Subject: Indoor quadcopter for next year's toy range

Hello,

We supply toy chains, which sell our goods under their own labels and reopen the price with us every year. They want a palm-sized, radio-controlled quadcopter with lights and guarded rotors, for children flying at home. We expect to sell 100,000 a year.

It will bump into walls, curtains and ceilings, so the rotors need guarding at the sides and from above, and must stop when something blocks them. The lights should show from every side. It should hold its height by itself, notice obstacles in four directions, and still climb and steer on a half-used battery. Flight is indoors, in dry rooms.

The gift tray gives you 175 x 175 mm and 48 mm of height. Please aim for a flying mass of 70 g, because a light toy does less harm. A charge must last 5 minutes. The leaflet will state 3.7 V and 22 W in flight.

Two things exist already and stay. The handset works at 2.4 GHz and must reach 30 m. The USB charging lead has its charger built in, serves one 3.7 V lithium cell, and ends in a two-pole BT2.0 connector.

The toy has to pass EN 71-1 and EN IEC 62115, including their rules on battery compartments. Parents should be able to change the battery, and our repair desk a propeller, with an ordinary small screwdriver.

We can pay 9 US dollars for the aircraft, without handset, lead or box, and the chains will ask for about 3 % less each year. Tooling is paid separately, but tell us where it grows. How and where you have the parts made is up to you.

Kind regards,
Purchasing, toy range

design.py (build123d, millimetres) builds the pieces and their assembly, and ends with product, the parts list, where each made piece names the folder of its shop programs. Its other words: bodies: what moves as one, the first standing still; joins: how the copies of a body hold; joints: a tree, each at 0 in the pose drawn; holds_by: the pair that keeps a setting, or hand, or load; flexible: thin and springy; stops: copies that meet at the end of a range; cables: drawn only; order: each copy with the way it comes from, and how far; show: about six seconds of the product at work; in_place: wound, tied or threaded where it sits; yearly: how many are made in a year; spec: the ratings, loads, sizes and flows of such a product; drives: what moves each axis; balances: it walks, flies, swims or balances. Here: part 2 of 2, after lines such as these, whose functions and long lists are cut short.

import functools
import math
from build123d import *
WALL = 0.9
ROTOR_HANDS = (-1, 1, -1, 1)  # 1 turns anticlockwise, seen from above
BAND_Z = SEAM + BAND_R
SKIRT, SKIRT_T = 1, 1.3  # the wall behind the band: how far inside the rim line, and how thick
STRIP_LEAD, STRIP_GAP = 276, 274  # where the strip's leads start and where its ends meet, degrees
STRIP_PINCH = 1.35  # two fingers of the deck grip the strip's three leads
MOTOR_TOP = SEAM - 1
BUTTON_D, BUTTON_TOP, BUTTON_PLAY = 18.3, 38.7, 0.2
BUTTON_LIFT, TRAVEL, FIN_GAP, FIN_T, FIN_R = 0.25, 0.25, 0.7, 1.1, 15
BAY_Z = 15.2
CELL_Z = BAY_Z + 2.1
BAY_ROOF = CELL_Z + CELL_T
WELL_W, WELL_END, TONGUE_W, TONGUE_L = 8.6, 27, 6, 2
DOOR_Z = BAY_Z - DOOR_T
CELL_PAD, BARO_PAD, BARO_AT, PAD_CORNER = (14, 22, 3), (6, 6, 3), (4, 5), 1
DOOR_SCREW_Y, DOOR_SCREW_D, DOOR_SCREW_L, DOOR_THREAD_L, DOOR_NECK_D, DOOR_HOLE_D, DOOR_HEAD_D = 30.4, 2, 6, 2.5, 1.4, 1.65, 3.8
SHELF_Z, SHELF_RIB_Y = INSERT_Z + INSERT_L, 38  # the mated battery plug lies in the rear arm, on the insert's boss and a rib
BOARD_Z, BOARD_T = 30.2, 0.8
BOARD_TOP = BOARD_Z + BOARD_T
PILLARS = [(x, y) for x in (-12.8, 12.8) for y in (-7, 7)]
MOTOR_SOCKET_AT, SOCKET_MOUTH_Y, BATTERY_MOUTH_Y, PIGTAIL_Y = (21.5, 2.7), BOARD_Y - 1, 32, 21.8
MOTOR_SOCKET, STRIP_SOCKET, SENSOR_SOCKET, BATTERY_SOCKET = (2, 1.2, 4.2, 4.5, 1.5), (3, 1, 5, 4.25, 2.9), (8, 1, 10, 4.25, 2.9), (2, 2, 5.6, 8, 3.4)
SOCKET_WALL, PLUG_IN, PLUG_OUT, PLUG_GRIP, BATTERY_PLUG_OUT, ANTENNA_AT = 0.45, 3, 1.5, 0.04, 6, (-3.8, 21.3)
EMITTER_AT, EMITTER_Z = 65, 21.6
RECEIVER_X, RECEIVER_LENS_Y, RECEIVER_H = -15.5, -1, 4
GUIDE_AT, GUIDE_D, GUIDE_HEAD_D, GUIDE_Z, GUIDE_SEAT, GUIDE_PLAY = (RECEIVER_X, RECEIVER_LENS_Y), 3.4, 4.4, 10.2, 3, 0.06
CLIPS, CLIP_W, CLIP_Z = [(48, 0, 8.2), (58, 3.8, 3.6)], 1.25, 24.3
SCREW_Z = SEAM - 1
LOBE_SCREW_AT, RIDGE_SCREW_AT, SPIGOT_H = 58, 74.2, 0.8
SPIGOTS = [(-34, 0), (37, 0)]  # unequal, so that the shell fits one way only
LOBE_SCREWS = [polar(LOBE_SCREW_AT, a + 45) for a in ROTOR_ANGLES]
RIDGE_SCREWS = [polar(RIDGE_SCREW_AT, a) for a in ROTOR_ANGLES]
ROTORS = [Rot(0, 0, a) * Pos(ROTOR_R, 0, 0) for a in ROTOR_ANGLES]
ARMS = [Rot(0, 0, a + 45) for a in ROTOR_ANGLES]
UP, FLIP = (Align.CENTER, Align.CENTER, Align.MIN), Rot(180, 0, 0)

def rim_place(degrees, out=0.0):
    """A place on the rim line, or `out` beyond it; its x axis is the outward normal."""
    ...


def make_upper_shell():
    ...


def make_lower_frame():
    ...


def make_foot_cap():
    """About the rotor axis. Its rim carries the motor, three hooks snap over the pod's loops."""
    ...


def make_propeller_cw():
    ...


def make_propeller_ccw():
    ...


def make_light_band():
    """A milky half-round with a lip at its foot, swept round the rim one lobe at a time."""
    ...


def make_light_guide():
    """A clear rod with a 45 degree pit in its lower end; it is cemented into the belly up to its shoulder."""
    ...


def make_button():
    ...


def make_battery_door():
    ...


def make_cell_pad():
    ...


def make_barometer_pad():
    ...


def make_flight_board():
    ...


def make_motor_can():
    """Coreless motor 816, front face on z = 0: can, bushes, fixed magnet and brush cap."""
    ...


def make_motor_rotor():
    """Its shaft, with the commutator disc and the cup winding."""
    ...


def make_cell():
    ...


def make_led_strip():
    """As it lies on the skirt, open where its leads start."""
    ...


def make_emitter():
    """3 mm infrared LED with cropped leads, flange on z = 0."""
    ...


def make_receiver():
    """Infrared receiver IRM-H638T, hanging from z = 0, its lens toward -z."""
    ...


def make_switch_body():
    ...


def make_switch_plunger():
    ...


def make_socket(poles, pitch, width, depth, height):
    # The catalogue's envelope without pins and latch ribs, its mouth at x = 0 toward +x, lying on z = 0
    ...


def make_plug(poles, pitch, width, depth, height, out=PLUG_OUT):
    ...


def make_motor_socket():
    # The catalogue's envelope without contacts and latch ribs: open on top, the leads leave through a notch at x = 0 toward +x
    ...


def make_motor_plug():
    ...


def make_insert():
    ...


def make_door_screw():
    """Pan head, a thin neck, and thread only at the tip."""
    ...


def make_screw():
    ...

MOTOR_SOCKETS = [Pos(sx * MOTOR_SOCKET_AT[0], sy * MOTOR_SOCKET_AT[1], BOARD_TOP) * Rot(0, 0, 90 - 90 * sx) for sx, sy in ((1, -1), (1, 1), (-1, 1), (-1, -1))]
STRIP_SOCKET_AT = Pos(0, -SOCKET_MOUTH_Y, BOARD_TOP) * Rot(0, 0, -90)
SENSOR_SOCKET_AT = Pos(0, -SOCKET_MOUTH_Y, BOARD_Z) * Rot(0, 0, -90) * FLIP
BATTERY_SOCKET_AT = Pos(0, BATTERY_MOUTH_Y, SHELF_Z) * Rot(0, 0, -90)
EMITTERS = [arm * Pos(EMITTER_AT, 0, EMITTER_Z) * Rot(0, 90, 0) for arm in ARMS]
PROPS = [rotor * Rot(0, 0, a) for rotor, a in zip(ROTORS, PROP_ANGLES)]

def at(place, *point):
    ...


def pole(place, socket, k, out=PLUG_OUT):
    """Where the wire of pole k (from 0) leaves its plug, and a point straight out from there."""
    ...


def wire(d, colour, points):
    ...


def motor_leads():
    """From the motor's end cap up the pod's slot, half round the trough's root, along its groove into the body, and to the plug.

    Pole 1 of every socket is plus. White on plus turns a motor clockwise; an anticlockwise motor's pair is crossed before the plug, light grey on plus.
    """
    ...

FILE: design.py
def sensor_leads():
    """A pair to each emitter, each wire in a contact of its own: a loop at the plug, back over the bay, then along the arm's floor through its clips."""
    leads, roof = [], BAY_ROOF + WALL + 0.35
    for arm, heading, first in zip(ARMS, (0, 90, 180, 270), (0, 2, 6, 4)):
        for k, side, colour in ((first, 1, "yellow"), (first + 1, -1, "red")):
            start, e = pole(SENSOR_SOCKET_AT, SENSOR_SOCKET, k), 0.25 * side
            x, hand = start[0].X, math.copysign(1, 3.5 - first)
            back = [(x, -29.6, 28.6), (x, -31.5, 26.7), (x, -29.6, 24.8), (hand * (5.4 + e), -24.5, 25.6), (hand * (6.8 + e), -20.6, roof), (hand * (7.8 + e), -16, roof)]
            rear = [(8 + e, 0, roof), (7.4 + e, 15, roof), (7 + e, 20.4, roof), (6.6 + e, 24.5, 24.5), (4.6 + e, 30.4, 22.4), (3.4 + e, 40, 22.9), (2.5 + e, 43.5, 23.6)]
            flank = [(hand * 11.4, -12 + e, roof), (hand * 14.6, -10 + e, 24.6), (hand * 18, -7 + e, 21.6), (hand * 26, -4.4 + e, 20.4), (hand * 35.5, -3.5 + e, 21.7), (hand * 42, -1.8 + e, 23.2)]
            way = {270: [(x, -29, 27.8), (x, -35, 22.6), (e, -42, 23.2)], 90: back + rear}.get(heading, back + flank)
            clips = [at(arm, r + step, v + e, CLIP_Z + 0.3) for r, v, _ in CLIPS for step in (-1, 1)]
            cradle = [(60.9, 2.9 + e, 24.8), (62, 1.2 * side, 24.4), (62.4, 1.2 * side, 22.9), (EMITTER_AT - 1.2, 1.2 * side, EMITTER_Z)]
            leads.append(wire(0.5, colour, [*start, *way, *clips, *(at(arm, *point) for point in cradle)]))
    return leads


def strip_leads():
    """90 mm, folded in the front arm, so that the upper shell can stand open beside the frame while they are plugged in."""
    fold = [(-36, 32.6), (-48.6, 32.4), (-50.2, 30.8), (-48.6, 29.3), (-36, 29.3), (-34.4, 27.7), (-36, 26.2), (-50, 26.2)]
    grip, ends = STRIP_PINCH / 2 + 0.75, [Pos(0, 0, BAND_Z + 0.8 * (k - 1)) * rim_place(STRIP_LEAD, -SKIRT - 0.05) for k in range(3)]
    return [wire(0.5, colour, [*pole(STRIP_SOCKET_AT, STRIP_SOCKET, k), *((0.5 * (k - 1), y, z) for y, z in fold), (2.6 + 0.5 * (k - 1), -58, 28),
                               *((grip + 0.42 * (k - 1), y, 29) for y in (-EMITTER_AT, -EMITTER_AT - 2.2, -EMITTER_AT - 3.6)), at(end, -2.4, 0, 0), end.position])
            for k, (colour, end) in enumerate(zip(("red", "green", "black"), ends))]


def battery_leads():
    """The cell's leads run under it, one on each side of its pad. They draw the plug out through the well, and the board's pigtail lets it come 20 mm clear of the bay."""
    leads, lane, z, level = [], CELL_PAD[0] / 2 + 1.1, (BAY_Z + CELL_Z) / 2, SHELF_Z + BATTERY_SOCKET[4] / 2
    way = [(1, 23.2, 22.2), (1, 22.1, 19.8), (1.1, 21, 17.4), (1.7, 18.4, z), (4.4, 15.4, z), (lane - 0.7, 13, z), (lane, 9, z), (lane, -8, z), (lane, -13, z + 0.1), (lane, -17, CELL_Z)]
    back = BATTERY_MOUTH_Y + BATTERY_SOCKET[3]
    pigtail = [(PIGTAIL_Y, BOARD_Z), (PIGTAIL_Y + 1.1, 27.5), (PIGTAIL_Y + 4, 26.3), (33, 28.6), (back + 0.4, level + 7.8),
               (back + 3.2, level + 6.7), (back + 4.3, level + 3.9), (back + 3.2, level + 1.1), (back + 0.6, level), (back, level)]
    for k, colour in enumerate(("black", "red")):
        end = pole(BATTERY_SOCKET_AT, BATTERY_SOCKET, k, BATTERY_PLUG_OUT)
        leads.append(wire(1.3, colour, [*end, *((math.copysign(x, end[0].X), y, z) for x, y, z in way)]))
        leads.append(wire(1.3, colour, [(end[0].X, y, z) for y, z in pigtail]))
    return leads


def antenna():
    """A quarter wave at 2.4 GHz, 31 mm, laid into the rear arm."""
    x, y = ANTENNA_AT
    return [wire(0.6, "black", [(x, y, BOARD_TOP), (x, y + 0.1, BOARD_TOP + 0.7), (x + 0.8, y + 2.4, BOARD_TOP + 2.6), (-1, 30, 34.6), (0, 38, 34.4), (0, 50, 33.2)])]


if __name__ == "__main__":
    cw, ccw, foot_cap, screw = make_propeller_cw(), make_propeller_ccw(), make_foot_cap(), make_screw()
    can, rotor, emitter = make_motor_can(), make_motor_rotor(), make_emitter()
    motor_socket, motor_plug = make_motor_socket(), make_motor_plug()
    assembly = Compound(children=[
        Location() * make_lower_frame(),  # Lower frame-1
        Location() * make_upper_shell(),  # Upper shell-1
        Location() * make_light_band(),  # Light band-1
        Location() * make_led_strip(),  # LED strip-1
        Location() * make_button(),  # Button-1
        Location() * make_battery_door(),  # Battery door-1
        *[place * foot_cap for place in ROTORS],  # Foot cap
        *[place * Pos(0, 0, MOTOR_TOP) * can for place in ROTORS],  # Motor can
        *[place * Pos(0, 0, MOTOR_TOP) * rotor for place in ROTORS],  # Motor rotor
        PROPS[0] * cw,  # Front propeller CW-1
        PROPS[1] * ccw,  # Rear propeller CCW-1
        PROPS[2] * cw,  # Rear propeller CW-1
        PROPS[3] * ccw,  # Front propeller CCW-1
        Pos(0, 0, BOARD_Z) * make_flight_board(),  # Flight board-1
        Pos(0, 0, BOARD_TOP) * make_switch_body(),  # Power switch-1
        Pos(0, 0, BOARD_TOP) * make_switch_plunger(),  # Switch plunger-1
        *[place * motor_socket for place in MOTOR_SOCKETS],  # Motor socket
        *[place * motor_plug for place in MOTOR_SOCKETS],  # Motor plug
        STRIP_SOCKET_AT * make_socket(*STRIP_SOCKET),  # Strip socket-1
        STRIP_SOCKET_AT * make_plug(*STRIP_SOCKET),  # Strip plug-1
        SENSOR_SOCKET_AT * make_socket(*SENSOR_SOCKET),  # Sensor socket-1
        SENSOR_SOCKET_AT * make_plug(*SENSOR_SOCKET),  # Sensor plug-1
        BATTERY_SOCKET_AT * make_socket(*BATTERY_SOCKET),  # Battery socket-1
        BATTERY_SOCKET_AT * make_plug(*BATTERY_SOCKET, BATTERY_PLUG_OUT),  # Battery plug-1
        Pos(0, 0, CELL_Z) * make_cell(),  # Battery-1
        Pos(0, 0, BAY_Z) * make_cell_pad(),  # Cell pad-1
        Pos(*BARO_AT, BAY_ROOF + WALL) * make_barometer_pad(),  # Barometer pad-1
        *[place * emitter for place in EMITTERS],  # Infrared emitter
        Pos(RECEIVER_X, 0, BOARD_Z) * make_receiver(),  # Infrared receiver-1
        Pos(*GUIDE_AT) * make_light_guide(),  # Light guide-1
        *[Pos(*at, SCREW_Z) * FLIP * screw for at in LOBE_SCREWS + RIDGE_SCREWS],  # Screw
        *[Pos(*at, SCREW_Z - SPIGOT_H) * FLIP * screw for at in SPIGOTS],  # Screw
        *[Pos(*at, BOARD_TOP) * screw for at in PILLARS],  # Screw
        Pos(0, DOOR_SCREW_Y, SHELF_Z) * make_insert(),  # Door insert-1
        Pos(0, DOOR_SCREW_Y, DOOR_Z) * FLIP * make_door_screw(),  # Door screw-1
    ])

WHITE, YELLOW = "white plastic", "#f7c815 plastic"
MOTOR = "coreless brushed DC motor 816, 8 x 16 mm, 18000 rpm/V, 0.32 ohm, 3.7 V 3 A, in sets of two CW and two CCW"
# Motors 1 and 3 are CW, 2 and 4 CCW: each hand has its brushes set for its sense, its own colour of end cap, and its own order of leads in the plug
# The controller reads the cell's voltage and caps the throttle at 3 A a motor: 38000 rpm, 1.5 mN m and 29 g of thrust.
# With 0.05 ohm in cell, protection and plug, and 0.08 ohm in each motor's MOSFET, plug and leads, the four rotors give
# 117 g from a full cell down to 3.95 V, 114 g at half charge (3.85 V) and 108 g at 3.7 V.
# A hover at 79 g takes 31000 rpm, 1 mN m and 2 A a motor; its 1.3 W of copper loss warms the can by about 46 K.
RPM = 38000
ROTOR_NAMES = ("front left rotor", "rear left rotor", "rear right rotor", "front right rotor")
PROP_NAMES = ("Front propeller CW-1", "Rear propeller CCW-1", "Rear propeller CW-1", "Front propeller CCW-1")
FOUR = range(1, 5)
ABOVE, BELOW = [0, 0, 1], [0, 0, -1]
SOCKETS = [*(f"Motor socket-{n}" for n in FOUR), "Strip socket-1", "Sensor socket-1"]


def spin(turns):
    return {name: hand * 360 * t for name, hand, t in zip(ROTOR_NAMES, ROTOR_HANDS, turns)}


SWITCH = "tactile switch PTS810, 4.2 x 3.2 mm, 4 N"
product = {
    "name": "LED toy quadcopter with guards",
    "yearly": 100000,
    "pieces": {
        "Lower frame": {"folder": "lower_frame", "material": "ABS", "finish": WHITE},
        "Upper shell": {"folder": "upper_shell", "material": "ABS", "finish": WHITE},
        "Light band": {"folder": "light_band", "material": "PP", "finish": "frosted clear"},
        "Light guide": {"folder": "light_guide", "material": "PC", "finish": "clear"},
        "Button": {"folder": "button", "material": "ABS", "finish": "#77787a plastic"},
        "Battery door": {"folder": "battery_door", "material": "ABS", "finish": WHITE},
        "Foot cap": {"folder": "foot_cap", "material": "PP", "finish": WHITE},
        "Front propeller CW": {"folder": "propeller_cw", "material": "PP", "finish": YELLOW},
        "Front propeller CCW": {"folder": "propeller_ccw", "material": "PP", "finish": YELLOW},
        "Rear propeller CW": {"folder": "propeller_cw", "material": "PP", "finish": WHITE},
        "Rear propeller CCW": {"folder": "propeller_ccw", "material": "PP", "finish": WHITE},
        "Flight board": {"folder": "flight_board", "material": "FR4", "finish": "red plastic"},
        "Cell pad": {"folder": "cell_pad", "material": "foam", "finish": "black foam"},
        "Barometer pad": {"folder": "barometer_pad", "material": "foam", "finish": "black foam"},
        "Motor can": {"bought": MOTOR, "finish": "blackened steel", "material": "steel", "grams": 3},
        "Motor rotor": {"bought": MOTOR, "finish": "steel", "material": "steel", "grams": 0.7},
        "Battery": {"bought": "lithium polymer cell 902035, 3.7 V 600 mAh 25C, with protection board and thermistor", "finish": "aluminium", "grams": 14},
        "LED strip": {"bought": "addressable RGB LED strip, 2.7 mm, 92 lamps, 3.7 V 0.9 W, self-adhesive", "finish": WHITE, "flexible": True, "grams": 1.2},
        "Infrared emitter": {"bought": "infrared LED 3 mm, 940 nm, 1.3 V 25 mA 0.03 W", "finish": "clear", "grams": 0.1},
        "Infrared receiver": {"bought": "infrared receiver IRM-H638T, 38 kHz 3 V", "finish": "black plastic", "grams": 0.1},
        "Power switch": {"bought": SWITCH, "finish": "steel", "grams": 0.05},
        "Switch plunger": {"bought": SWITCH, "finish": "black plastic", "grams": 0.01},
        "Motor socket": {"bought": "Molex Pico-EZmate 78171 header, 2 poles, 3 A", "finish": "ivory plastic", "material": "PA6", "grams": 0.04},
        "Motor plug": {"bought": "Molex Pico-EZmate 78172 plug, 2 poles, 3 A", "finish": "ivory plastic", "material": "PA6", "grams": 0.03},
        "Strip socket": {"bought": "JST SH header, 3 poles", "finish": "ivory plastic", "material": "PA6", "grams": 0.08},
        "Strip plug": {"bought": "JST SH plug, 3 poles", "finish": "ivory plastic", "material": "PA6", "grams": 0.05},
        "Sensor socket": {"bought": "JST SH header, 8 poles", "finish": "ivory plastic", "material": "PA6", "grams": 0.15},
        "Sensor plug": {"bought": "JST SH plug, 8 poles", "finish": "ivory plastic", "material": "PA6", "grams": 0.1},
        "Battery socket": {"bought": "BT2.0 battery connector on a pigtail, 9 A, 15 A for seconds", "finish": "ivory plastic", "material": "PA6", "grams": 0.25},
        "Battery plug": {"bought": "BT2.0 battery plug, 9 A, 15 A for seconds", "finish": "ivory plastic", "material": "PA6", "grams": 0.25},
        "Door insert": {"bought": "INSERT M2x4"},
        "Door screw": {"bought": "captive pan head screw M2 x 6, necked, 2.5 mm of thread", "finish": "zinc steel", "material": "steel", "grams": 0.18,
                       "threads": [{"male": True, "d": DOOR_SCREW_D, "pitch": 0.4, "from": [0, 0, DOOR_THREAD_L - DOOR_SCREW_L], "to": [0, 0, -DOOR_SCREW_L]}]},
        "Screw": {"bought": "TAPPING 1.4x5"},
    },
    "bodies": {"frame": ["Lower frame-1"], "button": ["Button-1", "Switch plunger-1"],  # the button only rests on the plunger, and lifts off it upside down
               **{name: [f"Motor rotor-{n}", prop] for n, name, prop in zip(FOUR, ROTOR_NAMES, PROP_NAMES)}},
    "joins": [
        *([f"Motor can-{n}", "Lower frame-1", "press"] for n in FOUR),
        *([f"Foot cap-{n}", "Lower frame-1", "snap"] for n in FOUR),
        *([prop, f"Motor rotor-{n}", "press"] for n, prop in zip(FOUR, PROP_NAMES)),
        *([socket, "Flight board-1", "solder"] for socket in [*SOCKETS, "Power switch-1", "Infrared receiver-1"]),
        *([socket.replace("socket", "plug"), socket, "press"] for socket in [*SOCKETS, "Battery socket-1"]),  # held by their contacts and friction latches
        ["LED strip-1", "Upper shell-1", "glue"],  # its adhesive back, as on the two pads
        ["Light guide-1", "Lower frame-1", "glue"],
        ["Door insert-1", "Lower frame-1", "press"],
        ["Battery socket-1", "Lower frame-1", "rests"],  # tucked into the rear arm, where its stiff leads keep it
        ["Cell pad-1", "Battery door-1", "glue"],
        ["Barometer pad-1", "Lower frame-1", "glue"],
    ],
    "joints": [
        *({"name": name, "type": "hinge", "on": "frame", "moves": name, "at": list(at(rotor, 0, 0, MOTOR_TOP)), "axis": ABOVE} for name, rotor in zip(ROTOR_NAMES, ROTORS)),
        {"name": "power button", "type": "slide", "on": "frame", "moves": "button", "at": [0, 0, BUTTON_TOP], "axis": BELOW, "range": [-BUTTON_LIFT, TRAVEL], "holds_by": ["Switch plunger-1", "Power switch-1"]},
    ],
    "stops": [{"joint": "power button", "at": -BUTTON_LIFT, "between": ["Button-1", "Upper shell-1"]},
              {"joint": "power button", "at": TRAVEL, "between": ["Switch plunger-1", "Power switch-1"]}],
    "drives": [{"joint": name, "by": [f"Motor can-{n}", f"Motor rotor-{n}"], "rated": 0.0012, "peak": 0.0015, "speed": RPM * 6} for n, name in zip(FOUR, ROTOR_NAMES)],
    "balances": True,
    # VBAT: the cell, 3.7 V, 6.2 A in a hover and 12.3 A for seconds, through its protection board, the BT2.0 plug and an AWG 22 pigtail to J1.
    #   Motors 1 to 4: 2 A each in a hover and 3 A at most, chopped by the low-side MOSFETs Q1 to Q4, a pair of AWG 28 leads and a 3 A plug to J2 to J5.
    #     Between the pulses their current runs on through the 2 A Schottky diodes D1 to D4. The pairs to J3 and J5 are crossed, so motors 2 and 4 turn anticlockwise.
    # VLED: from VBAT through the high-side switch Q5 and the resettable fuse F1, which holds 0.5 A and trips at 1 A.
    #   LED strip: dimmed to 0.25 A, three wires to J6.
    #   Infrared emitters 1 to 4: 25 mA each, switched in turn by Q7 to Q10, eight wires to the eight poles of J7.
    # +3V0: regulator U5, 45 mA, latched on by the button SW1 and held by the controller U1.
    #   Radio U2 (second source Si24R1), inertial sensor U3, barometer U4 and infrared receiver U6 are on the board.
    # The cell is charged outside the aircraft, on its own plug, by the USB lead that holds the charger and its lamp. Its protection board reads its thermistor
    # The button or a stall (a dip in the cell's voltage) cuts all four motors, a flat cell or a lost link lands it: that is U1's firmware
    "cables": [*battery_leads(), *motor_leads(), *strip_leads(), *sensor_leads(), *antenna()],
    "order": [
        {"put": ["Lower frame-1"]},
        *({"put": [f"Motor can-{n}", f"Motor rotor-{n}"], "from": BELOW, "travel": 26} for n in FOUR),
        {"put": [f"Foot cap-{n}" for n in FOUR], "from": BELOW, "travel": 14},
        {"put": ["Light guide-1"], "from": BELOW, "travel": 12},
        {"put": [*(f"Infrared emitter-{n}" for n in FOUR), "Door insert-1", "Barometer pad-1"], "from": ABOVE, "travel": 15},
        {"group": "board", "steps": [
            {"put": ["Flight board-1"]},
            {"put": ["Power switch-1", "Switch plunger-1"], "from": ABOVE, "travel": 6},
            {"put": SOCKETS[:5], "from": ABOVE, "travel": 6},
            {"put": ["Sensor socket-1", "Infrared receiver-1"], "from": BELOW, "travel": 6}]},
        {"put": ["@board"], "from": ABOVE, "travel": 15},
        {"put": ["Battery socket-1"], "from": ABOVE, "travel": 15},  # it comes down with the board, on its pigtail
        {"put": [f"Screw-{n}" for n in range(11, 15)], "from": ABOVE, "travel": 10},
        {"put": ["Sensor plug-1"], "from": [0, -1, 0], "travel": 4},
        {"put": [f"Motor plug-{n}" for n in FOUR], "from": ABOVE, "travel": 4},
        {"put": list(PROP_NAMES), "from": ABOVE, "travel": 10},
        {"put": ["Button-1"], "from": ABOVE, "travel": 6},
        {"group": "top", "steps": [
            {"put": ["Upper shell-1"]},
            {"put": ["LED strip-1"], "in_place": "wound"},
            {"put": ["Light band-1"], "from": BELOW, "travel": 12}]},
        {"put": ["Strip plug-1"], "from": [0, -1, 0], "travel": 6},
        {"put": ["@top"], "from": ABOVE, "travel": 20},
        {"put": [f"Screw-{n}" for n in range(1, 11)], "from": BELOW, "travel": 14},
        {"put": ["Battery plug-1"], "path": [[0, -9, 0], [0, 0, -14]]},  # the two halves are mated outside the bay and tucked in together
        {"put": ["Battery-1"], "from": BELOW, "travel": 14},
        {"group": "door", "steps": [{"put": ["Battery door-1"]}, {"put": ["Cell pad-1"], "from": ABOVE, "travel": 5}]},
        {"put": ["@door"], "path": [[0, TONGUE_L + 0.3, 0], [0, 0, -20]]},
        {"put": ["Door screw-1"], "from": BELOW, "travel": 10},  # it forms its own thread in the door's lip, and is captive from then on
    ],
    "show": [
        {"move": {"power button": TRAVEL}, "seconds": 0.3},
        {"move": {"power button": 0}, "seconds": 0.3},
        {"light": True, "seconds": 0.5},
        {"move": spin((1, 1, 1, 1)), "seconds": 1, "steady": True},
        {"move": spin((5, 5, 5, 5)), "seconds": 1.5, "steady": True},
        {"move": spin((8, 9, 9, 8)), "seconds": 1.2, "steady": True},
        {"move": spin((12, 12, 13, 11)), "seconds": 1.2, "steady": True},
    ],
    "spec": {"size": [155, 155, 42], "grams": 70, "volts": 3.7, "watts": 22, "run_hours": 0.083, "use": "toy"},
}
